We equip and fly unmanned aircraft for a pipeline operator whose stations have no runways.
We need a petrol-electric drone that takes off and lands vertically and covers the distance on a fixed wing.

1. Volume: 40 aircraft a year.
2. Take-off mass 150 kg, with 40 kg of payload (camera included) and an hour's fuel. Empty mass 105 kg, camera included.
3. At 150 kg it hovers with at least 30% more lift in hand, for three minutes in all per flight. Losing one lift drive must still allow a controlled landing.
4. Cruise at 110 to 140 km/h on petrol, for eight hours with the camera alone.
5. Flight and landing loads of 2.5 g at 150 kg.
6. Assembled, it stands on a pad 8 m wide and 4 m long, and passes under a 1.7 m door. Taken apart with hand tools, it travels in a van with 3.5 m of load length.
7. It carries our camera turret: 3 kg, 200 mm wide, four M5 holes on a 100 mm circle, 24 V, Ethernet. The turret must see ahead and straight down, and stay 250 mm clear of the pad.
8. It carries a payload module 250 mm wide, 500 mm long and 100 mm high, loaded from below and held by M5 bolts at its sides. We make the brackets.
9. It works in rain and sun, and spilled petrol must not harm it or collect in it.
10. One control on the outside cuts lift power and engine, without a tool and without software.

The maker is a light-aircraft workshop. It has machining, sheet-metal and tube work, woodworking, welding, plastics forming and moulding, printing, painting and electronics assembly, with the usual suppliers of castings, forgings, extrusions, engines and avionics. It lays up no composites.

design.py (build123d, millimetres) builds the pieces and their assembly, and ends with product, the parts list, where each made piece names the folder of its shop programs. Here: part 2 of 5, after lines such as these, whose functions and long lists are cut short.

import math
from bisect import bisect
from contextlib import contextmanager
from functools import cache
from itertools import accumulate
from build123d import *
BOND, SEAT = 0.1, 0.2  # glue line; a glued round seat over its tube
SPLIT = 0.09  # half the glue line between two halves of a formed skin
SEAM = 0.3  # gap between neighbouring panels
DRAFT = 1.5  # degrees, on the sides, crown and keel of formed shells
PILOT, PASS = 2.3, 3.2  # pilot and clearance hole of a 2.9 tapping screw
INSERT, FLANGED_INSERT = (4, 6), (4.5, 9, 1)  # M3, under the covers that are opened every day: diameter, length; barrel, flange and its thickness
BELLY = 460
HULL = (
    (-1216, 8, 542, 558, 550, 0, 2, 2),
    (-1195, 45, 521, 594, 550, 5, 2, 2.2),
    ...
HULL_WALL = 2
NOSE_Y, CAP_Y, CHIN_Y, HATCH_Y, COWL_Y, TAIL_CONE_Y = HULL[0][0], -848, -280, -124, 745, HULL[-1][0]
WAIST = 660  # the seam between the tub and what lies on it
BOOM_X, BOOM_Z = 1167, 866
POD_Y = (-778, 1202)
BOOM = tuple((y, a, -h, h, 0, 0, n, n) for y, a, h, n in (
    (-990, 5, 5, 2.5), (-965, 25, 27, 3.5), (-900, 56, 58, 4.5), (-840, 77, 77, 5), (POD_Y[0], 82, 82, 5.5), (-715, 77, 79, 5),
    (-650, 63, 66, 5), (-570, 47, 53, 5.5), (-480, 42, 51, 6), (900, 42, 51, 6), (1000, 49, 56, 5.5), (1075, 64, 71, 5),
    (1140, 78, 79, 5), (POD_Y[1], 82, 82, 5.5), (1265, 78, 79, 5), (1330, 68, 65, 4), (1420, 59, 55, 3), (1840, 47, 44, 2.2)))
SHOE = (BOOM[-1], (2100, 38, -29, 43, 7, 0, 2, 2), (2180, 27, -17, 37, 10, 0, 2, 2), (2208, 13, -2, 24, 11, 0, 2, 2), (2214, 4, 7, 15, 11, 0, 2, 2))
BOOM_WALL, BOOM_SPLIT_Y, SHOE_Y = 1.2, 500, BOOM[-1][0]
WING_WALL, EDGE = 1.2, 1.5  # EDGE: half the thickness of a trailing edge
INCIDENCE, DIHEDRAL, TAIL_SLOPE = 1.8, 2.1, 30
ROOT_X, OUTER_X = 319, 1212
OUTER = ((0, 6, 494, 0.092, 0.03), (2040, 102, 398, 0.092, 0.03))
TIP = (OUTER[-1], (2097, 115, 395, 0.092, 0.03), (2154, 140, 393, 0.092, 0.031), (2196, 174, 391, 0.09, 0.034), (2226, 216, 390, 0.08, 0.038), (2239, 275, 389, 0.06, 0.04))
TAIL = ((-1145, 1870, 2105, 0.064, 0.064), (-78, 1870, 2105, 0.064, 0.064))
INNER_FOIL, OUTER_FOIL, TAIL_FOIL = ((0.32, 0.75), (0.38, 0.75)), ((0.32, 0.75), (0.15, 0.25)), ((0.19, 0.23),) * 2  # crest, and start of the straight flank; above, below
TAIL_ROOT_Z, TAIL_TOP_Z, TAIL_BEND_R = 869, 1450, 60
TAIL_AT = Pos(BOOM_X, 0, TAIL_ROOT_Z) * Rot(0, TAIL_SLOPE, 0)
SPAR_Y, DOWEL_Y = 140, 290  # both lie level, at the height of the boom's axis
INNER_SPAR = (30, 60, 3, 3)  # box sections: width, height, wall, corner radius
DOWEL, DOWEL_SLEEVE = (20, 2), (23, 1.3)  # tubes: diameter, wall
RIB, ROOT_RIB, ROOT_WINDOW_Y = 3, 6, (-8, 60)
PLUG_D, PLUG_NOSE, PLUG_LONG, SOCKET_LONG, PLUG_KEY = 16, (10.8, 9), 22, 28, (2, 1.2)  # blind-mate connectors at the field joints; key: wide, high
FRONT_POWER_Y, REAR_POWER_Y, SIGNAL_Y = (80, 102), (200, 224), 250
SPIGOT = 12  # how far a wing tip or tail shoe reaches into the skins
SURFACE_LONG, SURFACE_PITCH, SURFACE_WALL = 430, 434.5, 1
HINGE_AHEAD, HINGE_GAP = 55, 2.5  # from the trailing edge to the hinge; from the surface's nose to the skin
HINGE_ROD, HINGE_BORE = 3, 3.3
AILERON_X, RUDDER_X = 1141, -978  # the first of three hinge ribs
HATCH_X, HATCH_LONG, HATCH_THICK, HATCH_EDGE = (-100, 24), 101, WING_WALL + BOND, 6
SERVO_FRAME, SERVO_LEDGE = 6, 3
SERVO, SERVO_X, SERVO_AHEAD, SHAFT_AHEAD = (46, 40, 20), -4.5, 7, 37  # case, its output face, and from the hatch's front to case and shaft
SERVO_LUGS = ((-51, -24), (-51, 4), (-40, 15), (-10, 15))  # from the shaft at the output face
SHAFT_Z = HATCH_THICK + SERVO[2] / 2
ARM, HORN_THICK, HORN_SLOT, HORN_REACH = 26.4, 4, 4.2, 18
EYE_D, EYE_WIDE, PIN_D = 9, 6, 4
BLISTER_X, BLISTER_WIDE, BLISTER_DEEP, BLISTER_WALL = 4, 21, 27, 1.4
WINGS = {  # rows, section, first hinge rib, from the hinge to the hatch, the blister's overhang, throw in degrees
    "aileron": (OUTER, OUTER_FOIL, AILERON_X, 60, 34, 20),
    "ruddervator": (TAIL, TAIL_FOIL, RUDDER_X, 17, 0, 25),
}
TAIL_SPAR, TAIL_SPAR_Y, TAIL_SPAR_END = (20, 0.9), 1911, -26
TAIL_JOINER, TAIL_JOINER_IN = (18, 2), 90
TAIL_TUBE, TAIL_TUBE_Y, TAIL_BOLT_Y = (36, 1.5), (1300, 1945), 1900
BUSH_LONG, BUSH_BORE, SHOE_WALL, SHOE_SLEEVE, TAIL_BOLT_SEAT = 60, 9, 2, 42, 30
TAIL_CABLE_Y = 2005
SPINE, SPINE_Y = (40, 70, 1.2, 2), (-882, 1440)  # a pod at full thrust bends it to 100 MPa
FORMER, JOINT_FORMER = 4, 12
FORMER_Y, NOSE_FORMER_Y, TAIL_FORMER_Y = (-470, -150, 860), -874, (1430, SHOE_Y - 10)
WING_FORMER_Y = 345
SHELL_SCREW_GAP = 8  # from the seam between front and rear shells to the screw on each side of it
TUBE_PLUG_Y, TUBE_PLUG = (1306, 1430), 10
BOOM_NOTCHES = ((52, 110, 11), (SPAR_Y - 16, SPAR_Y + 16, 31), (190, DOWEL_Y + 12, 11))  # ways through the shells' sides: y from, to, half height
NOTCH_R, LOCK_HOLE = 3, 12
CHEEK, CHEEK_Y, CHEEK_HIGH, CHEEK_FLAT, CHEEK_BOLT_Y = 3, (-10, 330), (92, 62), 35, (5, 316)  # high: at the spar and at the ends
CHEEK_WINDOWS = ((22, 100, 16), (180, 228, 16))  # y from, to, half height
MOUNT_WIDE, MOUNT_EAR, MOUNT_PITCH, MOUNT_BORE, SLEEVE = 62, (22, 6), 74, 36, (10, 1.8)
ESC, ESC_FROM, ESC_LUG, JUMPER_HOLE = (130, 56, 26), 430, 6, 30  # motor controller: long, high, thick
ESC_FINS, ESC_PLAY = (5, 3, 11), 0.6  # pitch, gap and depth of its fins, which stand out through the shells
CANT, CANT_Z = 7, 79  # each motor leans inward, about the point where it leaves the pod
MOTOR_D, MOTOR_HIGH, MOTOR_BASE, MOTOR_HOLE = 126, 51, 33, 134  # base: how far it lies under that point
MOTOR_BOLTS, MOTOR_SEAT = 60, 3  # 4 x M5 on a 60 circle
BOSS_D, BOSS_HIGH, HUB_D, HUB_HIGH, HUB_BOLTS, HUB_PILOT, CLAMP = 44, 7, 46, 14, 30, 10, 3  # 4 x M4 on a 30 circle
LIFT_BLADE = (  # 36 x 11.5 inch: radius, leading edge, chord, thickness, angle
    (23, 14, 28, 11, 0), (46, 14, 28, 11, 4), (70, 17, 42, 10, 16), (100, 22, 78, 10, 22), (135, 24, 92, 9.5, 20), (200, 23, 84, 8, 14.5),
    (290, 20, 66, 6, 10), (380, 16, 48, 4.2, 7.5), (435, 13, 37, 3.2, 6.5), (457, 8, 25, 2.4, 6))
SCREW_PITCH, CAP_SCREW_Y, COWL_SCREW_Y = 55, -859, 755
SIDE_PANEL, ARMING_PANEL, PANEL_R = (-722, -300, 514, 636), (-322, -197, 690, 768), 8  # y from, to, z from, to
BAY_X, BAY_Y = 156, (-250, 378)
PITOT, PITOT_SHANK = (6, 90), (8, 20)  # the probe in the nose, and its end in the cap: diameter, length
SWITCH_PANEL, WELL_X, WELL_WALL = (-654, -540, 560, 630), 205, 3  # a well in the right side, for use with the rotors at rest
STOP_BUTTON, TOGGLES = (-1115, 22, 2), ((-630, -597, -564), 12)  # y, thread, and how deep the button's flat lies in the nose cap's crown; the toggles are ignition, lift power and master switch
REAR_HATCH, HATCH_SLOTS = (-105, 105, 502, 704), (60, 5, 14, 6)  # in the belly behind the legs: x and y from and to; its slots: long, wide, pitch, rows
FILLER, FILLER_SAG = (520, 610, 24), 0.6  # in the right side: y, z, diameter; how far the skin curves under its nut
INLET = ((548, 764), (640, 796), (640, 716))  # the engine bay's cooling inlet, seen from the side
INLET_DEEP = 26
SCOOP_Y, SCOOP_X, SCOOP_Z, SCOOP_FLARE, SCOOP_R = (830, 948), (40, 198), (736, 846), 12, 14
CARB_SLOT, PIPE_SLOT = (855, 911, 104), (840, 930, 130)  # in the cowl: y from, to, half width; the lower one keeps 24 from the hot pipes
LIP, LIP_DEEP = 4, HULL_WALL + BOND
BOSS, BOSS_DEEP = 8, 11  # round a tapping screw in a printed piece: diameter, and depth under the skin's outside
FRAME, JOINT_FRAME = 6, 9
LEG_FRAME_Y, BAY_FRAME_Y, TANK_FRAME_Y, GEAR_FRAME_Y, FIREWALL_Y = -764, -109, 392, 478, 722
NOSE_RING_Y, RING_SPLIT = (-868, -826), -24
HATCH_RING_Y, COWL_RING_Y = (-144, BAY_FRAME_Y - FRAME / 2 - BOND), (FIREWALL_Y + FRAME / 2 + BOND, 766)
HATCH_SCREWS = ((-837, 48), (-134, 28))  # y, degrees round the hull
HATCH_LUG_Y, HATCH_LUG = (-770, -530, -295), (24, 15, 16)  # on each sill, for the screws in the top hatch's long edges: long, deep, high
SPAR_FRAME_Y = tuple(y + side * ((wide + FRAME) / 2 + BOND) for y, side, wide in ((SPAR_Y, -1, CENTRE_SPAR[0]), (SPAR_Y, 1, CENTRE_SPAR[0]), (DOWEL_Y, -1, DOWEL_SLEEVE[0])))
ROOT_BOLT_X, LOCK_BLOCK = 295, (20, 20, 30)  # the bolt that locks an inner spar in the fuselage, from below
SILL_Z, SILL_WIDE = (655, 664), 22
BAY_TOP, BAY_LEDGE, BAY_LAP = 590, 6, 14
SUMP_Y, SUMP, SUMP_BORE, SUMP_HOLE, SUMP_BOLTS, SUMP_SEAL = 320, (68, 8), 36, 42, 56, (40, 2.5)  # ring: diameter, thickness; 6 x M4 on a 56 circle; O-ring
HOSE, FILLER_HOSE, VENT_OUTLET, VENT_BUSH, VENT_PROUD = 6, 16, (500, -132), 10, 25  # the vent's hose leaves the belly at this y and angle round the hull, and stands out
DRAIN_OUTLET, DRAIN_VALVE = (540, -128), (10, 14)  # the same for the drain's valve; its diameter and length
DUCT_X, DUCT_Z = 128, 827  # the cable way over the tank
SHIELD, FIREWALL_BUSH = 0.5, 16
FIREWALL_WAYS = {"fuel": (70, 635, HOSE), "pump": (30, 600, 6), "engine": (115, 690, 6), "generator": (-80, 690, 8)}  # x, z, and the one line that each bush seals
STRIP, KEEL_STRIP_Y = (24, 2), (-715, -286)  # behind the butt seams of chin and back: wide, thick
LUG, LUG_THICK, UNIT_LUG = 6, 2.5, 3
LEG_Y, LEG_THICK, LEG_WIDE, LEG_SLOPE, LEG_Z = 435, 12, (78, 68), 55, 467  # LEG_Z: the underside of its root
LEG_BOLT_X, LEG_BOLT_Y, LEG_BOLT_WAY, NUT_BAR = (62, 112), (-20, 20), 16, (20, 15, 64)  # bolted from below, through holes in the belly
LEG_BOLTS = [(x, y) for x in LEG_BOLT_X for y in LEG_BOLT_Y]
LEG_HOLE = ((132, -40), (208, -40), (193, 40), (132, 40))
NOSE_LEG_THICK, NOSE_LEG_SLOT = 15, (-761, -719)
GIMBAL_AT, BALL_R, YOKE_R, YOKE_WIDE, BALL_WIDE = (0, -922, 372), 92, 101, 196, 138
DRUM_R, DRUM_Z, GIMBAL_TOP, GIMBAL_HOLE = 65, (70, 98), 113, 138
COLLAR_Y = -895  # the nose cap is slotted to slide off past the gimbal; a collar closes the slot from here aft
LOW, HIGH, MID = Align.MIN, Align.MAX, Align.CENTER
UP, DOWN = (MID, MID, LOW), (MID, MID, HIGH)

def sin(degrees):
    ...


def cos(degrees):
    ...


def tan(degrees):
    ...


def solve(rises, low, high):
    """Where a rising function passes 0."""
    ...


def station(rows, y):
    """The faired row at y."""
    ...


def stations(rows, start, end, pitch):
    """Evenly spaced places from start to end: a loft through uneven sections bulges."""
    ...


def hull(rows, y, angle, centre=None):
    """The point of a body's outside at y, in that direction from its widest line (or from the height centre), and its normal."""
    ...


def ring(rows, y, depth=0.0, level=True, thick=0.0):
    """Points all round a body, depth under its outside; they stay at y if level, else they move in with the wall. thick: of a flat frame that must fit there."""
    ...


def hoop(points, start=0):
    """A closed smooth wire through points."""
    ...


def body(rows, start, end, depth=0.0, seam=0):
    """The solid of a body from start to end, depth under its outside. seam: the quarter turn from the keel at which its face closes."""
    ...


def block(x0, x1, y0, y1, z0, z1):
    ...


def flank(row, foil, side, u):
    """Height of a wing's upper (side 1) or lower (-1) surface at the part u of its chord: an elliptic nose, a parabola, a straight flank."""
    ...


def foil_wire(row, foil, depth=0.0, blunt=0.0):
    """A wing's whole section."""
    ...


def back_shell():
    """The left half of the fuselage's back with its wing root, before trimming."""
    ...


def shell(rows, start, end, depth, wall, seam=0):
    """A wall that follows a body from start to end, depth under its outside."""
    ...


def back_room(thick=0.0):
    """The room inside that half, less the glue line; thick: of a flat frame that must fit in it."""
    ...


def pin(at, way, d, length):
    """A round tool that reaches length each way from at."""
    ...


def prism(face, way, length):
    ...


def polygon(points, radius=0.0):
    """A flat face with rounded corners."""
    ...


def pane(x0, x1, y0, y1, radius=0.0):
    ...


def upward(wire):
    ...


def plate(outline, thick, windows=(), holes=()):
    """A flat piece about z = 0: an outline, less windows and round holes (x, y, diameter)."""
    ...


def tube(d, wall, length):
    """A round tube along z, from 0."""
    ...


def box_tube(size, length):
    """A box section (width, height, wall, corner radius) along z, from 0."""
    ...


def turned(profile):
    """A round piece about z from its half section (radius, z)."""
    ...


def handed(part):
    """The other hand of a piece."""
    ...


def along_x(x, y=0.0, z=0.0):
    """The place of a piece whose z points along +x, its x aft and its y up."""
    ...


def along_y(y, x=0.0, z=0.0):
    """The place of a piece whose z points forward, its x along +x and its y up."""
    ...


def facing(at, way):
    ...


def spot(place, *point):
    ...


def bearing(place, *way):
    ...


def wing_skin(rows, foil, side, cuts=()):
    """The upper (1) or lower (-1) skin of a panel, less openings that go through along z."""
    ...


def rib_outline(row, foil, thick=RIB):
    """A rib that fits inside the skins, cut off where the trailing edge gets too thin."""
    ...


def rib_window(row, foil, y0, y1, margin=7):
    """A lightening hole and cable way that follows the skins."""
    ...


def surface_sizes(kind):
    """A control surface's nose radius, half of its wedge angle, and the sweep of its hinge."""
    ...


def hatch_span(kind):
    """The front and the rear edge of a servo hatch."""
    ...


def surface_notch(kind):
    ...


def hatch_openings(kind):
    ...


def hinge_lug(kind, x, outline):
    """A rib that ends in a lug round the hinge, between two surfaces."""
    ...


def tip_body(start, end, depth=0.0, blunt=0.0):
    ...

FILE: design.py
@cache
def make_wing_tip_left():
    root, row = TIP[0][0] + SEAM, station(OUTER, TIP[0][0])
    with BuildPart() as part:
        add(tip_body(root, TIP[-1][0]))
        add(tip_body(root + 3, TIP[-2][0] - 8, 1.5, 16), mode=Mode.SUBTRACT)
        add(prism(along_x(root - SPIGOT) * rib_outline(row, OUTER_FOIL), (1, 0, 0), SPIGOT))
        for y0, y1 in ((row[1] + 25, row[1] + 100), (row[1] + 104, row[2] - 60)):
            add(prism(along_x(root - SPIGOT) * rib_window(row, OUTER_FOIL, y0, y1, 4), (1, 0, 0), SPIGOT + 5), mode=Mode.SUBTRACT)
    return part.part


def make_wing_tip_right():
    return handed(make_wing_tip_left())


def surface_outline(kind, depth=0.0):
    r, half, _ = surface_sizes(kind)
    long = math.hypot(HINGE_AHEAD, r - EDGE) - 2 * depth
    edge, r = (r - depth - long * sin(half)) / cos(half), r - depth
    with BuildSketch() as sketch:
        with BuildLine():
            nose = ThreePointArc((r * sin(half), r * cos(half)), (-r, 0), (r * sin(half), -r * cos(half)))
            Polyline(nose @ 1, (long, -edge), (long, edge), nose @ 0)
        make_face()
    return sketch.sketch


def surface_section(kind):
    """A hollow profile with a bore for the hinge rod, carried by one web."""
    with BuildSketch() as sketch:
        add(surface_outline(kind))
        add(surface_outline(kind, SURFACE_WALL), mode=Mode.SUBTRACT)
        Circle(HINGE_BORE / 2 + SURFACE_WALL)
        Rectangle(SURFACE_WALL, 2 * surface_sizes(kind)[0] - SURFACE_WALL)
        Circle(HINGE_BORE / 2, mode=Mode.SUBTRACT)
    return sketch.sketch


def control_surface(kind):
    sweep = surface_sizes(kind)[2]
    ends = [(side * SURFACE_LONG / 2 - y * tan(sweep), y) for side, y in ((-1, -20), (1, -20), (1, 70), (-1, 70))]
    with BuildPart() as part:
        with BuildSketch(Plane.YZ):
            add(surface_section(kind))
        extrude(amount=SURFACE_LONG / 2 + 10, both=True)
        add(plate(polygon(ends), 40), mode=Mode.INTERSECT)
        with BuildSketch():
            SlotCenterPoint((0, 0), (0, HORN_REACH), HORN_SLOT)
        extrude(amount=20, both=True, mode=Mode.SUBTRACT)
    return part.part


def make_aileron():
    return control_surface("aileron")


def make_ruddervator():
    return control_surface("ruddervator")


def horn_eye(kind):
    half = surface_sizes(kind)[1]
    return ARM * sin(half), -ARM * cos(half)


def horn(kind):
    """It fills the slot in the surface's nose and turns on the hinge rod."""
    (y, z), r = horn_eye(kind), EYE_D / 2
    with BuildPart() as part:
        with BuildSketch():
            add(surface_outline(kind))
            add(pane(HORN_REACH, 80, -20, 20), mode=Mode.SUBTRACT)
            add(polygon([(-r, 0), (y - r, z), (y + r, z), (HORN_REACH - 6, 0)]))
            with Locations((y, z)):
                Circle(r)
                Circle(1.5, mode=Mode.SUBTRACT)
            Circle(HINGE_BORE / 2, mode=Mode.SUBTRACT)
        extrude(amount=HORN_THICK / 2, both=True)
    return part.part


def make_aileron_horn():
    return horn("aileron")


def make_tail_horn():
    return horn("ruddervator")


def make_hinge_rod():
    """It goes in dry, and only its last 3 mm are bonded, in the outer rib."""
    with BuildPart() as part:
        Cylinder(HINGE_ROD / 2, 2 * SURFACE_PITCH + RIB)
    return part.part


HATCH_HOLES = [(x, y) for x in (HATCH_X[0] + HATCH_EDGE, HATCH_X[1] - HATCH_EDGE) for y in (HATCH_EDGE, HATCH_LONG - HATCH_EDGE)]  # from the hatch's front edge


def servo_frame_outline(grow=0.0):
    edge = HATCH_EDGE + grow
    return pane(HATCH_X[0] - edge, HATCH_X[1] + edge, -edge, HATCH_LONG + edge, 8 + grow)


def make_servo_frame():
    with BuildSketch() as window:
        add(pane(HATCH_X[0] + SERVO_LEDGE, HATCH_X[1] - SERVO_LEDGE, SERVO_LEDGE, HATCH_LONG - SERVO_LEDGE))
        with Locations(*HATCH_HOLES):
            Rectangle(10, 10, mode=Mode.SUBTRACT)
        fillet(window.vertices(), 3)
    return plate(servo_frame_outline(), SERVO_FRAME, [window.sketch], [(*at, PILOT) for at in HATCH_HOLES])


def blister(depth):
    with BuildPart() as part:
        with BuildSketch(Plane.YZ.offset(BLISTER_X)):
            add(pane(4 + depth, 220, depth - BLISTER_DEEP, BLISTER_DEEP + 10 - depth, BLISTER_DEEP - depth))
        extrude(amount=BLISTER_WIDE / 2 - depth, both=True)
        fillet(part.faces().filter_by(Plane.YZ).edges(), BLISTER_WIDE / 2 - 1 - depth)
    return part.part


@cache
def servo_hatch(kind):
    """A flush plate with a blister over the servo's arm, and four bosses for the servo; y from its front edge."""
    end = HATCH_LONG + WINGS[kind][4]
    with BuildPart() as part:
        add(blister(0))
        add(block(-50, 50, -10, end, -50, 0), mode=Mode.INTERSECT)
        add(block(-50, 50, HATCH_LONG, end + 1, -SEAM, 0), mode=Mode.SUBTRACT)
        add(prism(pane(*HATCH_X, 0, HATCH_LONG, 4.5), (0, 0, 1), HATCH_THICK))
        add(blister(BLISTER_WALL), mode=Mode.SUBTRACT)
        with Locations(*[(SERVO_X + x, SHAFT_AHEAD + y, HATCH_THICK) for x, y in SERVO_LUGS]):
            Cylinder(3.5, (SERVO[2] - LUG_THICK) / 2, align=UP)
            Cylinder(PILOT / 2, 10, align=UP, mode=Mode.SUBTRACT)
        with Locations(*HATCH_HOLES):
            Cylinder(PASS / 2, 10, mode=Mode.SUBTRACT)
    return part.part


def make_wing_hatch_left():
    return servo_hatch("aileron")


def make_wing_hatch_right():
    return handed(servo_hatch("aileron"))


def make_tail_hatch_left():
    return servo_hatch("ruddervator")


def make_tail_hatch_right():
    return handed(servo_hatch("ruddervator"))


def make_servo():
    """Its shaft lies along x through the origin, in its output face."""
    with BuildPart() as part:
        add(block(-SERVO[0], 0, SERVO_AHEAD - SHAFT_AHEAD, SERVO_AHEAD - SHAFT_AHEAD + SERVO[1], -SERVO[2] / 2, SERVO[2] / 2))
        fillet(part.edges().filter_by(Axis.X), 2)
        with Locations(*SERVO_LUGS):
            Box(11, 11, LUG_THICK)
            Cylinder(PASS / 2, LUG_THICK, mode=Mode.SUBTRACT)
        add(pin((0, 0, 0), (1, 0, 0), 8.1, 8.1), mode=Mode.SUBTRACT)
    return part.part


def make_servo_arm():
    """The splined output shaft with its arm."""
    with BuildPart() as part:
        with BuildSketch(Plane.YZ):
            Circle(6)
            with Locations((0, -ARM / 2)):
                SlotCenterToCenter(ARM, 8, rotation=90)
            with Locations((0, -ARM)):
                Circle(1.5, mode=Mode.SUBTRACT)
        extrude(amount=HORN_THICK / 2, both=True)
        add(Solid.make_cylinder(4, 8 - SERVO_X, Plane((0, 0, 0), z_dir=(-1, 0, 0))))
    return part.part


def link_ends(kind):
    """The pins in the servo's arm and in the horn."""
    return Vector(0, hatch_span(kind)[0] + SHAFT_AHEAD, SHAFT_Z - ARM), Vector(0, 0, surface_sizes(kind)[0] - ARM)


def pushrod(kind):
    long = (link_ends(kind)[1] - link_ends(kind)[0]).length
    with BuildPart() as part:
        add(pin((0, long / 2, 0), (0, 1, 0), 3, long / 2))
        for y, shank in ((0, 10), (long, long - 10)):
            add(pin((0, y, 0), (1, 0, 0), EYE_D, EYE_WIDE / 2))
            add(pin((0, shank, 0), (0, 1, 0), 5, 8))
            add(pin((0, y, 0), (1, 0, 0), PIN_D + 0.1, EYE_WIDE), mode=Mode.SUBTRACT)
    return part.part


def make_aileron_pushrod():
    return pushrod("aileron")


def make_tail_pushrod():
    return pushrod("ruddervator")


def make_link_pin():
    """A shoulder screw; its shoulder seats on z = 0."""
    top = EYE_WIDE + 0.2
    with BuildPart() as part:
        add(turned([(0, -HORN_THICK), (1.5, -HORN_THICK), (1.5, 0), (PIN_D / 2, 0), (PIN_D / 2, top), (3.5, top), (3.5, top + 2.5), (0, top + 2.5)]))
        with BuildSketch(Plane.XY.offset(top + 2.5)):
            RegularPolygon(1, 6, major_radius=False)
        extrude(amount=-1.5, mode=Mode.SUBTRACT)
    return part.part


@cache
def make_tail_upper_skin_left():
    return wing_skin(TAIL, TAIL_FOIL, 1, [surface_notch("ruddervator")])


@cache
def make_tail_lower_skin_left():
    return wing_skin(TAIL, TAIL_FOIL, -1, [surface_notch("ruddervator"), *hatch_openings("ruddervator")])


def make_tail_upper_skin_right():
    return handed(make_tail_upper_skin_left())


def make_tail_lower_skin_right():
    return handed(make_tail_lower_skin_left())


def tail_window(margin=5):
    return rib_window(TAIL[0], TAIL_FOIL, TAIL_SPAR_Y + 22, TAIL_CABLE_Y + 18, margin)


def tail_rib(outline):
    return plate(outline, RIB, [tail_window()], [(TAIL_SPAR_Y, 0, TAIL_SPAR[0] + SEAT), (TAIL[0][2] - HINGE_AHEAD, 0, HINGE_ROD + SEAT)])


def make_tail_rib():
    return tail_rib(rib_outline(TAIL[0], TAIL_FOIL, 0))


def make_tail_hinge_rib():
    return tail_rib(hinge_lug("ruddervator", RUDDER_X, rib_outline(TAIL[0], TAIL_FOIL, 0)))


def make_tail_spar():
    return tube(*TAIL_SPAR, TAIL_SPAR_END - TAIL[0][0])


TAIL_CORNER_X = BOOM_X - (TAIL_TOP_Z - TAIL_ROOT_Z) / tan(TAIL_SLOPE)
TAIL_TOP_LEG = (TAIL_TOP_Z - TAIL_ROOT_Z) / sin(TAIL_SLOPE) + TAIL[0][0] - SEAM  # from the corner to the slope's skins


def tail_bridge(leg):
    """The tail's middle line over its flat top, z = 0, and leg down each slope."""
    with BuildLine(Plane.XZ) as line:
        x, z = TAIL_CORNER_X + leg * cos(TAIL_SLOPE), -leg * sin(TAIL_SLOPE)
        FilletPolyline((x, z), (TAIL_CORNER_X, 0), (-TAIL_CORNER_X, 0), (-x, z), radius=TAIL_BEND_R)
    return line.wire()


def tail_slope_end(leg):
    return Plane((TAIL_CORNER_X + leg * cos(TAIL_SLOPE), 0, -leg * sin(TAIL_SLOPE)), x_dir=(0, 1, 0), z_dir=(cos(TAIL_SLOPE), 0, -sin(TAIL_SLOPE)))


def tail_top(side):
    """Half of the flat top, with a saddle for the joiner; y from the spar."""
    row = (0, TAIL[0][1] - TAIL_SPAR_Y, TAIL[0][2] - TAIL_SPAR_Y, *TAIL[0][3:])
    with BuildPart() as part:
        with BuildSketch(tail_slope_end(TAIL_TOP_LEG)):
            add(upward(Plane.YZ.to_local_coords(foil_wire(row, TAIL_FOIL))))
            add(upward(Plane.YZ.to_local_coords(foil_wire(row, TAIL_FOIL, 1.6, 12))), mode=Mode.SUBTRACT)
            Rectangle(TAIL_JOINER[0] + 5, 2 * flank(row, TAIL_FOIL, 1, 0.12) - 0.6)
            Circle(TAIL_JOINER[0] / 2 + BOND, mode=Mode.SUBTRACT)
            add(pane(-100, 300, *sorted((side * BOND / 2, side * 50))), mode=Mode.INTERSECT)
        sweep(path=tail_bridge(TAIL_TOP_LEG))
    return part.part


def make_tail_top_upper():
    return tail_top(1)


def make_tail_top_lower():
    return tail_top(-1)


def make_tail_joiner():
    with BuildPart() as part:
        with BuildSketch(tail_slope_end(TAIL_TOP_LEG + TAIL_JOINER_IN)):
            Circle(TAIL_JOINER[0] / 2)
            Circle(TAIL_JOINER[0] / 2 - TAIL_JOINER[1], mode=Mode.SUBTRACT)
        sweep(path=tail_bridge(TAIL_TOP_LEG + TAIL_JOINER_IN))
    return part.part


@cache
def make_tail_shoe_left():
    """The boom's end cone with the root of the tail; it slides onto the tail tube."""
    slope, root, front, stop = Pos(-BOOM_X, 0, -BOOM_Z) * TAIL_AT, TAIL[1][0] + SEAM, SHOE_Y + SEAM, TAIL_TUBE_Y[1] + 0.5
    inward = bearing(slope, -1, 0, 0)
    with BuildPart() as part:
        add(body(SHOE, front, SHOE[-1][0]))
        add(prism(slope * Face(foil_wire((-10, *TAIL[0][1:]), TAIL_FOIL)), inward, -10 - root))
        add(prism(slope * along_x(root) * rib_outline(TAIL[0], TAIL_FOIL, 0), inward, SPIGOT))
        add(body(SHOE, front + 4, SHOE[-2][0], SHOE_WALL), mode=Mode.SUBTRACT)
        add(Solid.make_cylinder(SHOE_SLEEVE / 2, stop + 6 - front, Plane((0, front, 0), z_dir=(0, 1, 0))))
        add(block(-9, 9, TAIL_BOLT_Y - 9, TAIL_BOLT_Y + 9, -40.5, 40.5))
        add(pin((0, front, 0), (0, 1, 0), TAIL_TUBE[0] + 0.4, stop - front), mode=Mode.SUBTRACT)
        add(Solid.make_cone(TAIL_TUBE[0] / 2 + 2.2, TAIL_TUBE[0] / 2, 2.2, Plane((0, front, 0), z_dir=(0, 1, 0))), mode=Mode.SUBTRACT)
        add(pin((0, stop, 0), (0, 1, 0), PLUG_D + 0.4, 8), mode=Mode.SUBTRACT)
        add(pin(spot(slope, TAIL_SPAR_END - 50, TAIL_SPAR_Y), inward, TAIL_SPAR[0] + 0.4, 50.5), mode=Mode.SUBTRACT)
        add(prism(slope * along_x(-24) * tail_window(4), inward, 80), mode=Mode.SUBTRACT)
        add(pin((0, TAIL_BOLT_Y, -TAIL_BOLT_SEAT), (0, 0, 1), 5.5, 16), mode=Mode.SUBTRACT)
        add(pin((0, TAIL_BOLT_Y, -TAIL_BOLT_SEAT - 10), (0, 0, 1), 10, 10), mode=Mode.SUBTRACT)
    return part.part


def make_tail_shoe_right():
    return handed(make_tail_shoe_left())


# ================================================================ Booms
def boom_span(pod):
    """From where to where the front (0) or rear (1) shells reach."""
    return ((BOOM[0][0], BOOM_SPLIT_Y - SEAM / 2), (BOOM_SPLIT_Y + SEAM / 2, SHOE_Y))[pod]


SHELL_SCREW_Y = ((NOSE_FORMER_Y, *FORMER_Y[:2], WING_FORMER_Y, BOOM_SPLIT_Y - SHELL_SCREW_GAP), (BOOM_SPLIT_Y + SHELL_SCREW_GAP, FORMER_Y[2], *TAIL_FORMER_Y))


def crown(y):
    """The point on top of the boom, and its normal."""
    point, normal = hull(BOOM, y, 90)
    return Vector(0, y, point.Z), Vector(0, normal.Y, normal.Z).normalized()


def boom_shell(pod):
    """Upper and lower shell are the same piece; they unscrew, for the motors and their controllers."""
    start, end = boom_span(pod)
    with BuildPart() as part:
        if pod:
            add(shell(BOOM, start, end, 0, BOOM_WALL))
        else:
            add(body(BOOM, start, end + 4))
            add(body(BOOM, start, end + 6, BOOM_WALL), mode=Mode.SUBTRACT)
        add(block(-100, 100, start - 1, end + pod, SPLIT, 100), mode=Mode.INTERSECT)
        add(pin((0, POD_Y[pod], 80), (0, 0, 1), MOTOR_HOLE, 30), mode=Mode.SUBTRACT)
        add([pin(*crown(y), PASS, 6) for y in SHELL_SCREW_Y[pod]], mode=Mode.SUBTRACT)
        add([prism(along_x(-60) * pane(y0, y1, -8, high, NOTCH_R), (1, 0, 0), 120) for y0, y1, high in shell_notches(pod)], mode=Mode.SUBTRACT)
        if not pod:
            add(pin((0, SPAR_Y, 50), (0, 0, 1), LOCK_HOLE, 10), mode=Mode.SUBTRACT)
    return part.part


def make_boom_front_shell():
    return boom_shell(0)


def make_boom_rear_shell():
    return boom_shell(1)


TOWARD_WING = (1, -1)  # from each pod, along y


def esc_y(pod, along):
    """A place along a motor controller, from its end at the motor."""
    return POD_Y[pod] + TOWARD_WING[pod] * (ESC_FROM + along)


def shell_notches(pod):
    """The windows for the controllers' fins, and in the front shells the ways into the wing."""
    y0, y1 = sorted(esc_y(pod, along) for along in (-ESC_PLAY, ESC[0] + ESC_PLAY))
    return [(y0, y1, ESC[1] / 2 + ESC_PLAY), *BOOM_NOTCHES * (not pod)]


ESC_SCREWS = ((-ESC_LUG, 21), (ESC[0] + ESC_LUG, 26))  # along it, and height; the outboard one is turned over
JUMPER_AT = ESC[0] + 26
CHEEK_SEATS = [(DOWEL_Y, 0, DOWEL[0] + SEAT), (SIGNAL_Y, 0, PLUG_D + SEAT)]
CHEEK_HOLES = [*CHEEK_SEATS, *((y, 0, 5.5) for y in CHEEK_BOLT_Y)]
CHEEK_GAP = SPINE[0] + 2 * BOND  # between a boom's two cheeks


def spine_holes():
    """Round holes through both sides of the spine, other than the sleeves' seats: y, z, diameter."""
    holes = list(CHEEK_SEATS)
    for pod in (0, 1):
        holes += [(esc_y(pod, JUMPER_AT), 0, JUMPER_HOLE), *((esc_y(pod, along), side * z, PILOT) for along, z in ESC_SCREWS for side in (1, -1))]
    return holes


def spine_window():
    return pane(SPAR_Y - INNER_SPAR[0] / 2 - BOND, SPAR_Y + INNER_SPAR[0] / 2 + BOND, -INNER_SPAR[1] / 2 - BOND, INNER_SPAR[1] / 2 + BOND, 3.2)


MOUNT_BOLT_Y = [y + side * MOUNT_PITCH for y in POD_Y for side in (-1, 1)]


def make_boom_spine():
    with BuildPart() as part:
        add(along_y(SPINE_Y[1]) * box_tube(SPINE, SPINE_Y[1] - SPINE_Y[0]))
        add(prism(along_x(-SPINE[0]) * spine_window(), (1, 0, 0), 2 * SPINE[0]), mode=Mode.SUBTRACT)
        add([pin((0, y, z), (1, 0, 0), d, SPINE[0]) for y, z, d in spine_holes()], mode=Mode.SUBTRACT)
        add([pin((0, y, 0), (0, 0, 1), SLEEVE[0] + SEAT, SPINE[1]) for y in MOUNT_BOLT_Y], mode=Mode.SUBTRACT)
        add([pin((0, y, 0), (1, 0, 0), SLEEVE[0] + SEAT, SPINE[0]) for y in CHEEK_BOLT_Y], mode=Mode.SUBTRACT)
        add(pin((0, SPAR_Y, SPINE[1] / 2), (0, 0, 1), LOCK_HOLE, 4), mode=Mode.SUBTRACT)
    return part.part


def make_boom_cheek():
    """Bonded to the spine, and bolted through it at both ends."""
    (high, low), (front, rear) = CHEEK_HIGH, CHEEK_Y
    half = [(front, low / 2), (SPAR_Y - CHEEK_FLAT, high / 2), (SPAR_Y + CHEEK_FLAT, high / 2), (rear, low / 2)]
    windows = [spine_window(), *(pane(y0, y1, -z, z, 12) for y0, y1, z in CHEEK_WINDOWS)]
    return plate(polygon(half + [(y, -z) for y, z in half[::-1]], 10), CHEEK, windows, CHEEK_HOLES)


def make_cheek_sleeve():
    """The cheeks seat on its ends, so that their bolt can't draw the spine's sides in"""
    return tube(*SLEEVE, CHEEK_GAP)


def frame_outline(rows, y, thick, depth):
    return upward(hoop([Vector(p.X, p.Z) for p in ring(rows, y, depth, thick=thick)]))

def former(y, thick, windows, screws=(0,)):
    """A web across the boom, with a boss above and below for each screw of the shells; screws: how far aft of it they lie."""
    with BuildPart() as part:
        add(plate(frame_outline(BOOM, y, thick, BOOM_WALL + BOND), thick, windows))
        for aft in screws:
            point, normal = crown(y + aft)
            for side in (1, -1):
                seat = facing((0, side * point.Z, -aft), (0, side * normal.Z, -normal.Y)) * Pos(0, 0, -BOOM_WALL - SEAT)
                with Locations(seat):
                    Cylinder(BOSS / 2, BOSS_DEEP, align=DOWN)
                    Cylinder(PILOT / 2, 2 * BOSS_DEEP - 4, mode=Mode.SUBTRACT)
    return part.part


def spine_seat(ways=True):
    w, h = SPINE[0] / 2 + BOND, SPINE[1] / 2 + BOND
    return [pane(-w, w, -h, h, SPINE[3])] + [pane(*sorted((side * 23.5, side * 36)), -31, 31, 5) for side in (1, -1) if ways]


def make_boom_former():
    return former(FORMER_Y[1], FORMER, spine_seat())


def make_boom_joint_former():
    return former(BOOM_SPLIT_Y, JOINT_FORMER, spine_seat(), (-SHELL_SCREW_GAP, SHELL_SCREW_GAP))


def make_pod_former():
    return former(NOSE_FORMER_Y, FORMER, spine_seat(ways=False))


def make_neck_former():
    return former(TAIL_FORMER_Y[0], FORMER, spine_seat(ways=False))


def make_tail_former():
    return former(TAIL_FORMER_Y[1], FORMER, [Face(Wire.make_circle(TAIL_TUBE[0] / 2 + BOND))])


def make_tube_collar():
    """Holds the tail tube inside the spine; the tube cuts it in two, an upper and a lower one."""
    w, h = SPINE[0] / 2 - SPINE[2] - BOND, SPINE[1] / 2 - SPINE[2] - BOND
    return plate(pane(-w, w, 9, h, 2), TUBE_PLUG, holes=[(0, 0, TAIL_TUBE[0] + SEAT)])


def make_tail_tube():
    with BuildPart() as part:
        add(tube(*TAIL_TUBE, TAIL_TUBE_Y[1] - TAIL_TUBE_Y[0]))
        add(pin((0, -TAIL_TUBE[0] / 2, TAIL_TUBE_Y[1] - TAIL_BOLT_Y), (0, 1, 0), 5.5, 6), mode=Mode.SUBTRACT)
    return part.part


BUSH_D = TAIL_TUBE[0] - 2 * TAIL_TUBE[1] - SEAT


def make_tail_bush():
    """Bonded in the tail tube's end: it carries the socket and takes the lock bolt."""
    r, seat = BUSH_D / 2, (PLUG_D + SEAT) / 2
    with BuildPart() as part:
        add(turned([(seat + 0.5, 0), (r, 0), (r, BUSH_LONG - 1), (r - 1, BUSH_LONG), (BUSH_BORE / 2, BUSH_LONG), (BUSH_BORE / 2, SOCKET_LONG), (seat, SOCKET_LONG), (seat, 0.5)]))
        add(pin((0, -r, TAIL_TUBE_Y[1] - TAIL_BOLT_Y), (0, 1, 0), 5, r), mode=Mode.SUBTRACT)
    return part.part


def make_socket():
    """Its mouth is at z = 0 and looks toward +z; a keyway clocks the plug."""
    r, bore = PLUG_D / 2, PLUG_NOSE[0] / 2 + 0.1
    with BuildPart() as part:
        add(turned([(0, -SOCKET_LONG), (r, -SOCKET_LONG), (r, 0), (bore + 1, 0), (bore, -1), (bore, -PLUG_NOSE[1] - 1), (0, -PLUG_NOSE[1] - 1)]))
        Box(PLUG_KEY[0] + 0.2, bore + PLUG_KEY[1], PLUG_NOSE[1], align=(MID, LOW, HIGH), mode=Mode.SUBTRACT)
    return part.part


def bush(d, wall, long):
    """A rubber sleeve, bonded in a hole that cables pass; its flange lies on z = 0."""
    r = d / 2
    return turned([(r - wall, -long), (r - 0.5, -long), (r, 0.5 - long), (r, 0), (r + 2.5, 0), (r + 2.5, 1.5), (r - wall, 1.5)])


def make_cable_bush():
    return bush(PLUG_D, 3, CHEEK + 3)


def make_jumper_bush():
    return bush(JUMPER_HOLE - SEAT, 1.5, 4)


def make_vent_bush():
    return bush(VENT_BUSH - BOND, (VENT_BUSH - BOND - HOSE) / 2, HULL_WALL + 1)


def firewall_bush(line):
    return bush(FIREWALL_BUSH - BOND, (FIREWALL_BUSH - BOND - line) / 2, 8)


def make_firewall_bush():
    return firewall_bush(HOSE)


def make_generator_bush():
    return firewall_bush(FIREWALL_WAYS["generator"][2])


def make_plug():
    r, nose = PLUG_D / 2, PLUG_NOSE[0] / 2
    with BuildPart() as part:
        add(turned([(0, -PLUG_NOSE[1]), (nose - 1, -PLUG_NOSE[1]), (nose, 1 - PLUG_NOSE[1]), (nose, 0), (r, 0), (r, PLUG_LONG), (0, PLUG_LONG)]))
        Box(PLUG_KEY[0], nose + PLUG_KEY[1], PLUG_NOSE[1] - 2, align=(MID, LOW, HIGH))
    return part.part


MOTOR_AT = Pos(0, 0, CANT_Z - SPINE[1] / 2) * Rot(0, -CANT, 0) * Pos(0, 0, -MOTOR_BASE)  # the motor's base, from the foot of its mount
MOTOR_HOLES = [(MOTOR_BOLTS / 2 * cos(a), MOTOR_BOLTS / 2 * sin(a)) for a in range(45, 360, 90)]
MOUNT_HIGH, MOUNT_NECK = 16, 20


def mount_outline():
    x, w, ear = round(MOTOR_AT.position.X), MOUNT_WIDE / 2, MOUNT_EAR[0] / 2
    half = [(x + w, w), (ear, w + 18), (ear, MOUNT_PITCH + 11), (-ear, MOUNT_PITCH + 11), (-ear, w + 18), (x - w, w)]
    return polygon(half + [(a, -b) for a, b in half[::-1]], 8)


def make_motor_mount():
    """A wedge that cants the motor, with two ears for the bolts through the spine."""
    with BuildPart() as part:
        add(prism(mount_outline(), (0, 0, 1), MOUNT_HIGH))
        for side in (1, -1):
            add(block(-50, 50, *sorted((side * (MOUNT_WIDE / 2 + MOUNT_NECK), side * 100)), MOUNT_EAR[1], 30), mode=Mode.SUBTRACT)
        with Locations((0, -MOUNT_PITCH), (0, MOUNT_PITCH)):
            Cylinder(3.3, 40, mode=Mode.SUBTRACT)
        with Locations((round(MOTOR_AT.position.X), 0)):
            Cylinder(MOUNT_BORE / 2, 40, mode=Mode.SUBTRACT)
        with Locations(MOTOR_AT):
            Box(200, 200, 20, align=UP, mode=Mode.SUBTRACT)
            with Locations(*[(x, y, -MOTOR_SEAT) for x, y in MOTOR_HOLES]):
                Cylinder(2.75, 20, mode=Mode.SUBTRACT)
                Cylinder(5, 20, align=DOWN, mode=Mode.SUBTRACT)
    return part.part


def make_mount_sleeve():
    """Keeps the bolts from crushing the spine."""
    return tube(*SLEEVE, SPINE[1])


def make_motor_stator():
    """Base, bearing tube and 18 wound teeth"""
    with BuildPart() as part:
        add(turned([(7.6, 0), (MOTOR_D / 2 - 5, 0), (MOTOR_D / 2 - 5, 9), (20, 9), (20, 15), (30, 15), (30, 41), (20, 41), (20, 44), (7.6, 44)]))
        with Locations((0, 0, 28)), PolarLocations(41, 18):
            Box(28, 9, 26)
        with Locations(*MOTOR_HOLES):
            Cylinder(2.5, 8, align=UP, mode=Mode.SUBTRACT)
    return part.part


HUB_HOLES = [(HUB_BOLTS / 2 * cos(a), HUB_BOLTS / 2 * sin(a)) for a in range(45, 360, 90)]
HUB_Z = MOTOR_HIGH + BOSS_HIGH


def make_motor_bell():
    """Shaft, magnet ring and the boss for the rotor."""
    r, boss = MOTOR_D / 2, BOSS_D / 2
    with BuildPart() as part:
        add(turned([(0, 2), (7.5, 2), (7.5, 44.1), (12, 44.1), (12, 46), (r - 7, 46), (r - 7, 10), (r, 10), (r, MOTOR_HIGH - 6), (r - 1.5, MOTOR_HIGH - 6), (r - 1.5, MOTOR_HIGH - 4),
                    (r, MOTOR_HIGH - 4), (r, MOTOR_HIGH - 1.5), (r - 1.5, MOTOR_HIGH), (boss, MOTOR_HIGH), (boss, HUB_Z), (HUB_PILOT / 2, HUB_Z), (HUB_PILOT / 2, HUB_Z + 8), (0, HUB_Z + 8)]))
        with Locations(*[(x, y, HUB_Z) for x, y in HUB_HOLES]):
            Cylinder(2, 10, align=DOWN, mode=Mode.SUBTRACT)
    return part.part


def blade(rows):
    """One blade along +x that lifts toward +z as it turns from x to y."""
    def section(r, lead, chord, thick, angle):
        def point(u, side):
            high = thick * (1.2 * u * (1 - u) + side * 1.3 * math.sqrt(u) * (1 - u)) + side * 0.4 * u - thick * 0.25
            return spot(Pos(r, lead - chord / 2, 0) * Rot(angle, 0, 0), 0, chord * (0.5 - u), high)
        above, below = ([point((k / 8) ** 2, side) for k in range(9)] for side in (1, -1))
        whole = Edge.make_spline(below[:0:-1] + above, parameters=list(range(17)))
        return Wire([whole.trim(0, 0.5), whole.trim(0.5, 1), Edge.make_line(above[-1], below[-1])])
    return Solid.make_loft([section(*station(rows, r)) for r in stations(rows, rows[0][0], rows[-1][0], 32)])


def propeller(rows, hub_d, hub_high, pilot, holes, hole_d):
    with BuildPart() as part:
        Cylinder(hub_d / 2, hub_high)
        Box(hub_d + 1, rows[0][2] + 4, hub_high)
        with PolarLocations(0, 2):
            add(blade(rows))
        Cylinder(pilot / 2 + 0.05, 60, mode=Mode.SUBTRACT)
        with Locations(*holes):
            Cylinder(hole_d / 2, 60, mode=Mode.SUBTRACT)
    return part.part


@cache
def make_rotor_ccw():
    return propeller(LIFT_BLADE, HUB_D, HUB_HIGH, HUB_PILOT, HUB_HOLES, 4.2)


def make_rotor_cw():
    return handed(make_rotor_ccw())


def make_rotor_clamp():
    return plate(Face(Wire.make_circle(BOSS_D / 2)), CLAMP, holes=[(0, 0, HUB_PILOT), *((x, y, 4.5) for x, y in HUB_HOLES)])


def make_motor_controller():
    with BuildPart() as part:
        add(prism(pane(0, ESC[0], -ESC[1] / 2, ESC[1] / 2, 3), (0, 0, 1), ESC[2]))
        with Locations((ESC[0] / 2, 0, ESC[2])), GridLocations(ESC_FINS[0], 0, ESC[0] // ESC_FINS[0] - 2, 1):
            Box(ESC_FINS[1], ESC[1], ESC_FINS[2], align=DOWN, mode=Mode.SUBTRACT)
        with Locations(*ESC_SCREWS):
            Box(2 * ESC_LUG + 1, 9, LUG_THICK, align=UP)
            Cylinder(PASS / 2, 10, mode=Mode.SUBTRACT)
    return part.part


# ================================================================ Fuselage: skins
def hull_shell(start, end, seam=0):
    return shell(HULL, start, end, 0, HULL_WALL, seam)


def skin_piece(wall, keep, cuts=()):
    """What lies in a box of a shell, less its openings and holes."""
    with BuildPart() as part:
        add(wall)
        add(keep, mode=Mode.INTERSECT)
        for cut in cuts:
            add(cut, mode=Mode.SUBTRACT)
    return part.part


def flipped(point):
    return Vector(-point.X, point.Y, point.Z)


def both_sides(spots):
    return [*spots, *((flipped(point), flipped(normal)) for point, normal in spots if point.X > 1)]


def round_hull(y, first):
    """Points and normals of a ring of screws down the hull's left side; first: how many pitches from the crown the first one lies."""
    points = [hull(HULL, y, 90 - 3 * k)[0] for k in range(61)]
    run = [0, *accumulate((b - a).length for a, b in zip(points, points[1:]))]
    gaps = round(run[-1] / SCREW_PITCH)
    marks = [(bisect(run, s := run[-1] * (k + first) / gaps) - 1, s) for k in range(gaps)]
    return [hull(HULL, y, 90 - 3 * (k + (s - run[k]) / (run[k + 1] - run[k]))) for k, s in marks]


def panel_screws(panel, count):
    y0, y1, z0, z1 = panel
    return [hull(HULL, y0 + PANEL_R + (y1 - y0 - 2 * PANEL_R) * k / (count - 1), 0, z) for k in range(count) for z in (z0 + PANEL_R, z1 - PANEL_R)]


def on_belly(x, y):
    return hull(HULL, y, solve(lambda angle: hull(HULL, y, angle)[0].X - x, -90, -10))


CAP_SPOTS, COWL_SPOTS = both_sides(round_hull(CAP_SCREW_Y, 0)), round_hull(COWL_SCREW_Y, 0.5)
HATCH_SPOTS = [hull(HULL, *at) for at in HATCH_SCREWS]
LUG_SPOTS = [hull(HULL, y, 0, SILL_Z[1] + BOND + HATCH_LUG[2] / 2) for y in HATCH_LUG_Y]
TOP_HATCH_SPOTS = both_sides(HATCH_SPOTS + LUG_SPOTS)
PAINT_FILM = 0.06  # under the screw heads of the small panels and the boom shells
SIDE_SPOTS, ARMING_SPOTS = panel_screws(SIDE_PANEL, 5), panel_screws(ARMING_PANEL, 2)
REAR_SPOTS = both_sides([on_belly(REAR_HATCH[1] - PANEL_R, y) for y in (REAR_HATCH[2] + PANEL_R, sum(REAR_HATCH[2:]) / 2, REAR_HATCH[3] - PANEL_R)])
COLLAR_SPOTS = [(point, normal) for point, normal in CAP_SPOTS if abs(point.X) < GIMBAL_HOLE / 2 and point.Z < WAIST]
NOSE_SPOTS = [at for at in CAP_SPOTS if at not in COLLAR_SPOTS]
INSERT_SPOTS = TOP_HATCH_SPOTS + ARMING_SPOTS
NOSE_TIP = Vector(0, NOSE_Y, HULL[0][4])
STOP_SPOT = hull(HULL, STOP_BUTTON[0], 90)
STOP_AT = facing(STOP_SPOT[0] - STOP_SPOT[1] * STOP_BUTTON[2], STOP_SPOT[1])


def screw_holes(spots, d):
    return [pin(point, normal, d, 10) for point, normal in spots]


def through_side(outline):
    """A tool that goes through the hull's left side."""
    return prism(along_x(120) * outline, (1, 0, 0), 220)


def through_belly(outline):
    return prism(Pos(0, 0, BELLY - 10) * outline, (0, 0, 1), 70 if outline.center().Y < GEAR_FRAME_Y else 160)


def panel_outline(panel, grow=0.0):
    y0, y1, z0, z1 = panel
    return pane(y0 - grow, y1 + grow, z0 - grow, z1 + grow, max(PANEL_R + grow, 4))


def gimbal_way():
    return pin((0, GIMBAL_AT[1], BELLY), (0, 0, 1), GIMBAL_HOLE, 60)


LOWER, UPPER, LEFT = (0, WAIST - SEAM / 2), (WAIST + SEAM / 2, 1000), (SPLIT, 400)
CHIN, TUB = (CAP_Y + SEAM / 2, CHIN_Y - SEAM / 2), (CHIN_Y + SEAM / 2, COWL_Y - SEAM / 2)
HATCH, BACK = (CHIN[0], HATCH_Y - SEAM / 2), (HATCH_Y + SEAM / 2, TUB[1])


def nose_body(depth=0.0):
    return body(HULL, NOSE_Y, CAP_Y + 8 + 3 * depth, depth)


def gimbal_slot():
    """Round in front of the gimbal's drum, and open to the cap's rim."""
    r, y, end = GIMBAL_HOLE / 2, GIMBAL_AT[1], CAP_Y + 10
    with BuildSketch() as sketch:
        with BuildLine():
            FilletPolyline((r, y), (r, end), (-r, end), (-r, y), radius=8)
            ThreePointArc((-r, y), (0, y - r), (r, y))
        make_face()
    face = sketch.sketch.face()
    return face if face.normal_at().Z > 0 else -face


def flat_nose(depth=0.0):
    """The nose's body with the flat for the stop button on its crown."""
    with BuildPart() as part:
        add(nose_body(depth))
        add(STOP_AT * Pos(0, 0, -depth) * Solid.make_cylinder(100, 60), mode=Mode.SUBTRACT)
    return part.part


def make_nose_cap():
    cuts = [flat_nose(HULL_WALL), through_belly(gimbal_slot()), screw_holes(NOSE_SPOTS, PASS), pin(NOSE_TIP, (0, 1, 0), PITOT_SHANK[0] + SEAT, 8),
            pin(STOP_AT.position, STOP_SPOT[1], STOP_BUTTON[1] + 0.4, 8)]
    return skin_piece(flat_nose(), block(-400, 400, -1300, CAP_Y - SEAM / 2, 0, 1000), cuts)


def make_gimbal_collar():
    keep = block(SEAM - GIMBAL_HOLE / 2, GIMBAL_HOLE / 2 - SEAM, COLLAR_Y, CAP_Y - SEAM / 2, 0, WAIST)
    return skin_piece(nose_body(), keep, [nose_body(HULL_WALL), gimbal_way(), screw_holes(COLLAR_SPOTS, PASS)])


def make_pitot():
    """A pitot-static probe; its collar lies on z = 0, and two tubes push onto its inner end."""
    r, shank, long = PITOT[0] / 2, PITOT_SHANK[0] / 2, PITOT[1]
    with BuildPart() as part:
        add(turned([(0, -PITOT_SHANK[1]), (shank, -PITOT_SHANK[1]), (shank, 0), (6.5, 0), (6.5, 1), (r, 8), (r, long - 5), (1.5, long), (1, long), (1, long - 10), (0, long - 10)]))
        add([pin((0, 0, long - 30), way, 1, PITOT[0]) for way in ((1, 0, 0), (0, 1, 0))], mode=Mode.SUBTRACT)
    return part.part


def nose_leg_slot():
    return pane(-NOSE_LEG_THICK / 2 - 1, NOSE_LEG_THICK / 2 + 1, *NOSE_LEG_SLOT, 2)


@cache
def chin():
    return skin_piece(hull_shell(*CHIN, 2), block(*LEFT, -1300, 0, *LOWER), [through_belly(nose_leg_slot())])


def opened_chin(panel, grow):
    with BuildPart() as part:
        add(chin())
        add(through_side(panel_outline(panel, grow)), mode=Mode.SUBTRACT)
    return part.part


def make_chin_left():
    return opened_chin(SIDE_PANEL, SEAM)


def make_chin_right():
    return handed(opened_chin(SWITCH_PANEL, 0))


def make_side_panel():
    return skin_piece(hull_shell(*CHIN, 2), through_side(panel_outline(SIDE_PANEL)), [screw_holes(SIDE_SPOTS, PASS)])


def tub_openings():
    legs = {f"{hand} leg": polygon([(side * x, LEG_Y + y) for x, y in LEG_HOLE], 3) for hand, side in (("left", 1), ("right", -1))}
    bolts = [Face(Wire.make_circle(LEG_BOLT_WAY / 2, Plane((side * x, LEG_Y + y, 0)))) for x, y in LEG_BOLTS for side in (1, -1)]
    return {"payload bay": pane(-BAY_X, BAY_X, *BAY_Y, 4), "rear hatch": panel_outline(REAR_HATCH, SEAM)} | legs | {f"leg bolt {k}": hole for k, hole in enumerate(bolts, 1)}


VENT_SPOT, DRAIN_SPOT, FILLER_SPOT = hull(HULL, *VENT_OUTLET), hull(HULL, *DRAIN_OUTLET), hull(HULL, FILLER[0], 180, FILLER[1])
TUB_HOLES = ((VENT_SPOT, VENT_BUSH), (DRAIN_SPOT, DRAIN_VALVE[0] + SEAT), (FILLER_SPOT, FILLER[2] + SEAT))


def make_tub():
    cuts = [*map(through_belly, tub_openings().values()), *(pin(*at, d, 8) for at, d in TUB_HOLES)]
    return skin_piece(hull_shell(*TUB, 2), block(-400, 400, -1300, 1000, *LOWER), cuts)


def make_rear_hatch():
    """The air from the inlets leaves by its slots, and any fuel that leaks behind the tank."""
    long, wide, pitch, rows = HATCH_SLOTS
    with BuildSketch() as slots:
        with Locations((0, REAR_HATCH[2] + 20 + pitch * (rows - 1) / 2)), GridLocations(long + 16, pitch, 2, rows):
            SlotOverall(long, wide)
    return skin_piece(hull_shell(*TUB, 2), through_belly(panel_outline(REAR_HATCH)), [screw_holes(REAR_SPOTS, PASS), list(map(through_belly, slots.faces()))])


def make_top_hatch():
    return skin_piece(hull_shell(*HATCH), block(-400, 400, -1300, 0, *UPPER), [through_side(panel_outline(ARMING_PANEL, SEAM)), screw_holes(TOP_HATCH_SPOTS, PASS)])


def make_arming_panel():
    return skin_piece(hull_shell(*HATCH), through_side(panel_outline(ARMING_PANEL)), [screw_holes(ARMING_SPOTS, PASS)])


def inlet_outline(grow=0.0):
    outline = polygon(INLET, 5)
    return upward(outline.outer_wire().offset_2d(grow)) if grow else outline


ROOT_BOLT_HOLE = (ROOT_BOLT_X, SPAR_Y, 780)


@cache
def make_back_left():
    return skin_piece(back_shell(), block(LEFT[0], ROOT_X, *BACK, *UPPER), [through_side(inlet_outline()), pin(ROOT_BOLT_HOLE, (0, 0, 1), LOCK_HOLE, 40)])


def make_back_right():
    return handed(make_back_left())


@cache
def make_inlet_duct_left():
    """A sunken ramp behind the inlet, open at its deep end."""
    (front, z), (rear, _), _ = INLET
    x0, x1 = hull(HULL, front, 0, z)[0].X - 4, hull(HULL, rear, 0, z)[0].X - INLET_DEEP

    def outside(depth):
        slope = (x1 - x0) / (rear - front)
        return prism(Pos(0, 0, WAIST) * polygon([(x0 - depth - 20 * slope, front - 20), (400, front - 20), (400, rear - 6), (x1 - depth - 6 * slope, rear - 6)]), (0, 0, 1), 200)

    with BuildPart() as part:
        add(through_side(inlet_outline(5)))
        add(outside(2), mode=Mode.INTERSECT)
        add(through_side(inlet_outline(0.4)) & outside(0), mode=Mode.SUBTRACT)
        add(back_room(), mode=Mode.INTERSECT)
    return part.part


def make_inlet_duct_right():
    return handed(make_inlet_duct_left())


def scoop(depth, start, end):
    """The fairing over a cylinder head, depth under its outside."""
    (x0, x1), (z0, z1) = SCOOP_X, SCOOP_Z
    outline = polygon([(x0, z0 - SCOOP_FLARE + depth), (x1 - depth, z0 + depth), (x1 - depth, z1 - depth), (x0, z1 + SCOOP_FLARE - depth)], SCOOP_R - depth)
    return prism(along_y(start) * outline, (0, 1, 0), end - start)


def cowl_body(depth=0.0):
    return body(HULL, COWL_Y - 8 - 3 * depth, TAIL_CONE_Y + 8 + 3 * depth, depth, 3)


@cache
def make_cowl_left():
    """The cowl is split along the keel and the crown to fit the printer"""
    start = COWL_Y + SEAM / 2
    with BuildPart() as part:
        add(cowl_body())
        add(scoop(0, *SCOOP_Y))
        add(scoop(HULL_WALL, *SCOOP_Y), mode=Mode.SUBTRACT)
        add(cowl_body(HULL_WALL), mode=Mode.SUBTRACT)
        add(block(*LEFT, start, TAIL_CONE_Y, 0, 1000), mode=Mode.INTERSECT)
        for (y0, y1, half), z, way in ((CARB_SLOT, SCOOP_Z[1] - 8, 1), (PIPE_SLOT, SCOOP_Z[0] + 20, -1)):
            add(prism(Pos(0, 0, z) * pane(-half, half, y0, y1, 10), (0, 0, way), 160), mode=Mode.SUBTRACT)
        add(screw_holes(COWL_SPOTS, PASS), mode=Mode.SUBTRACT)
    return part.part


def make_cowl_right():
    return handed(make_cowl_left())


def lip(span, keep, spots, cuts=(), seam=3, slack=0.08):
    """A strip under the skin with a boss for each screw of a cover, or for its insert."""
    spots = [(point, normal) for point, normal in spots if keep.solid().is_inside(point)]
    with BuildPart() as part:
        add(skin_piece(shell(HULL, *span, LIP_DEEP + slack, LIP, seam), keep, cuts))
        for point, normal in spots:
            with Locations(facing(point - normal * BOSS_DEEP, normal)):
                Cylinder(BOSS / 2, BOSS_DEEP - LIP_DEEP - LIP / 2, align=UP)
                Cylinder((INSERT[0] if (point, normal) in INSERT_SPOTS else PILOT) / 2, 2 * BOSS_DEEP, mode=Mode.SUBTRACT)
    return part.part


def nose_ring(x0, x1):
    return lip(NOSE_RING_Y, block(x0, x1, -1000, 0, 0, 1000), CAP_SPOTS + both_sides(HATCH_SPOTS[:1]), [gimbal_way()], 3 if x1 > 0 else 1)


def make_nose_ring_left():
    return nose_ring(RING_SPLIT + BOND / 2, 400)


def make_nose_ring_right():
    return nose_ring(-400, RING_SPLIT - BOND / 2)


@cache
def make_hatch_ring_left():
    return lip(HATCH_RING_Y, block(*LEFT, -1000, 0, SILL_Z[1] + BOND, 1000), HATCH_SPOTS[1:])


def make_hatch_ring_right():
    return handed(make_hatch_ring_left())


def lug_place(k):
    """The k-th lug stands on the sill; its origin lies on its screw's axis at the skin's inside, and its x points outward."""
    point, normal = LUG_SPOTS[k]
    return Plane(point - normal * (HULL_WALL + SEAT), x_dir=(normal.X, normal.Y, 0), z_dir=(0, 0, 1)).location


def hatch_lug(k):
    """A block whose face leans with the skin, with the hole for an insert."""
    (long, deep, high), (point, normal) = HATCH_LUG, LUG_SPOTS[k]
    rise, foot = math.degrees(math.asin(normal.Z)), SILL_Z[1] + BOND - lug_place(k).position.Z
    with BuildPart() as part:
        with BuildSketch(Plane.XZ):
            add(polygon([(-deep, foot), (-foot * tan(rise), foot), (-(foot + high) * tan(rise), foot + high), (-deep, foot + high)]))
        extrude(amount=long / 2, both=True)
        chamfer(part.edges().filter_by(Axis.Y).group_by(Axis.Z)[-1], 1)
        add(pin((0, 0, 0), (cos(rise), 0, sin(rise)), INSERT[0], INSERT[1] + 2), mode=Mode.SUBTRACT)
    return part.part


def make_front_hatch_lug():
    return hatch_lug(0)


def make_middle_hatch_lug():
    return hatch_lug(1)


def make_rear_hatch_lug():
    return hatch_lug(2)


@cache
def cowl_ring(side):
    """The upper (1) or lower (-1) quarter; they meet between two screws."""
    middle = len(COWL_SPOTS) // 2
    z = round((COWL_SPOTS[middle - 1][0].Z + COWL_SPOTS[middle][0].Z) / 2)
    return lip(COWL_RING_Y, block(*LEFT, 0, 1000, *sorted((z + side * BOND / 2, z + side * 300))), COWL_SPOTS, slack=0.2)


def make_upper_cowl_ring_left():
    return cowl_ring(1)


def make_lower_cowl_ring_left():
    return cowl_ring(-1)


def make_upper_cowl_ring_right():
    return handed(cowl_ring(1))


def make_lower_cowl_ring_right():
    return handed(cowl_ring(-1))


def ledge(panel, spots, y0, y1):
    """The rim behind a panel's opening, from y0 to y1."""
    rim = through_side(panel_outline(panel, 9)) & block(0, 400, y0, y1, 0, 1000)
    return lip((panel[0] - 12, panel[1] + 12), rim, spots, [through_side(panel_outline(panel, -PANEL_R - 6))])


LEDGE_SPLIT = -460


def make_front_ledge():
    return ledge(SIDE_PANEL, SIDE_SPOTS, -1000, LEDGE_SPLIT - BOND / 2)


def make_rear_ledge():
    return ledge(SIDE_PANEL, SIDE_SPOTS, LEDGE_SPLIT + BOND / 2, 0)


def make_arming_ledge():
    return ledge(ARMING_PANEL, ARMING_SPOTS, -1000, 0)


def make_hatch_ledge():
    rim, window = (through_belly(panel_outline(REAR_HATCH, grow)) for grow in (9, -PANEL_R - 6))
    return lip((REAR_HATCH[2] - 12, REAR_HATCH[3] + 12), rim, REAR_SPOTS, [window], seam=2, slack=0.15)


SWITCH_Z = sum(SWITCH_PANEL[2:]) / 2


def make_switch_well():
    """The switches lie below the skin, where nothing brushes them, and are reached without a tool."""
    span = SWITCH_PANEL[0] - 14, SWITCH_PANEL[1] + 14
    with BuildPart() as part:
        add(prism(along_x(WELL_X - WELL_WALL) * panel_outline(SWITCH_PANEL, WELL_WALL), (1, 0, 0), 80))
        add(body(HULL, *span, LIP_DEEP + LIP / 2), mode=Mode.INTERSECT)
        add(lip(span, through_side(panel_outline(SWITCH_PANEL, 10)), []))
        add(prism(along_x(WELL_X) * panel_outline(SWITCH_PANEL), (1, 0, 0), 80), mode=Mode.SUBTRACT)
        add([pin((WELL_X, y, SWITCH_Z), (1, 0, 0), TOGGLES[1] + 0.4, 10) for y in TOGGLES[0]], mode=Mode.SUBTRACT)
    return handed(part.part)


def make_keel_strip():
    return plate(pane(-STRIP[0] / 2, STRIP[0] / 2, *KEEL_STRIP_Y, 3), STRIP[1])


def crown_strip(front, rear):
    """Behind the back's seam, between two frames."""
    span = front + FRAME / 2 + 1, rear - FRAME / 2 - 1
    return lip(span, block(-STRIP[0] / 2, STRIP[0] / 2, -1000, 1000, DUCT_Z, 1000), [], slack=0.15)


def make_front_crown_strip():
    return crown_strip(BAY_FRAME_Y, SPAR_FRAME_Y[0])


def make_rear_crown_strip():
    return crown_strip(TANK_FRAME_Y, FIREWALL_Y)


BELLY_AT = Pos(0, 0, BELLY) * Rot(0, -DRAFT, 0)
DOOR_SCREWS = [(x, BAY_Y[0] + BAY_LAP / 2 + (BAY_Y[1] - BAY_Y[0] - BAY_LAP) * k / 3) for k in range(4) for x in (BAY_X - BAY_LAP / 2, 14) if x > 14 or k in (0, 3)]
DOOR_DRAINS = [(8, SUMP_Y + 18 * k, 6) for k in range(-2, 3)]  # what leaks at the sump leaves here, where the doors lie lowest


def make_bay_door():
    return plate(pane(SEAM, BAY_X - SEAM, BAY_Y[0] + SEAM, BAY_Y[1] - SEAM, 4), HULL_WALL, holes=[*((*at, PASS) for at in DOOR_SCREWS), *DOOR_DRAINS])
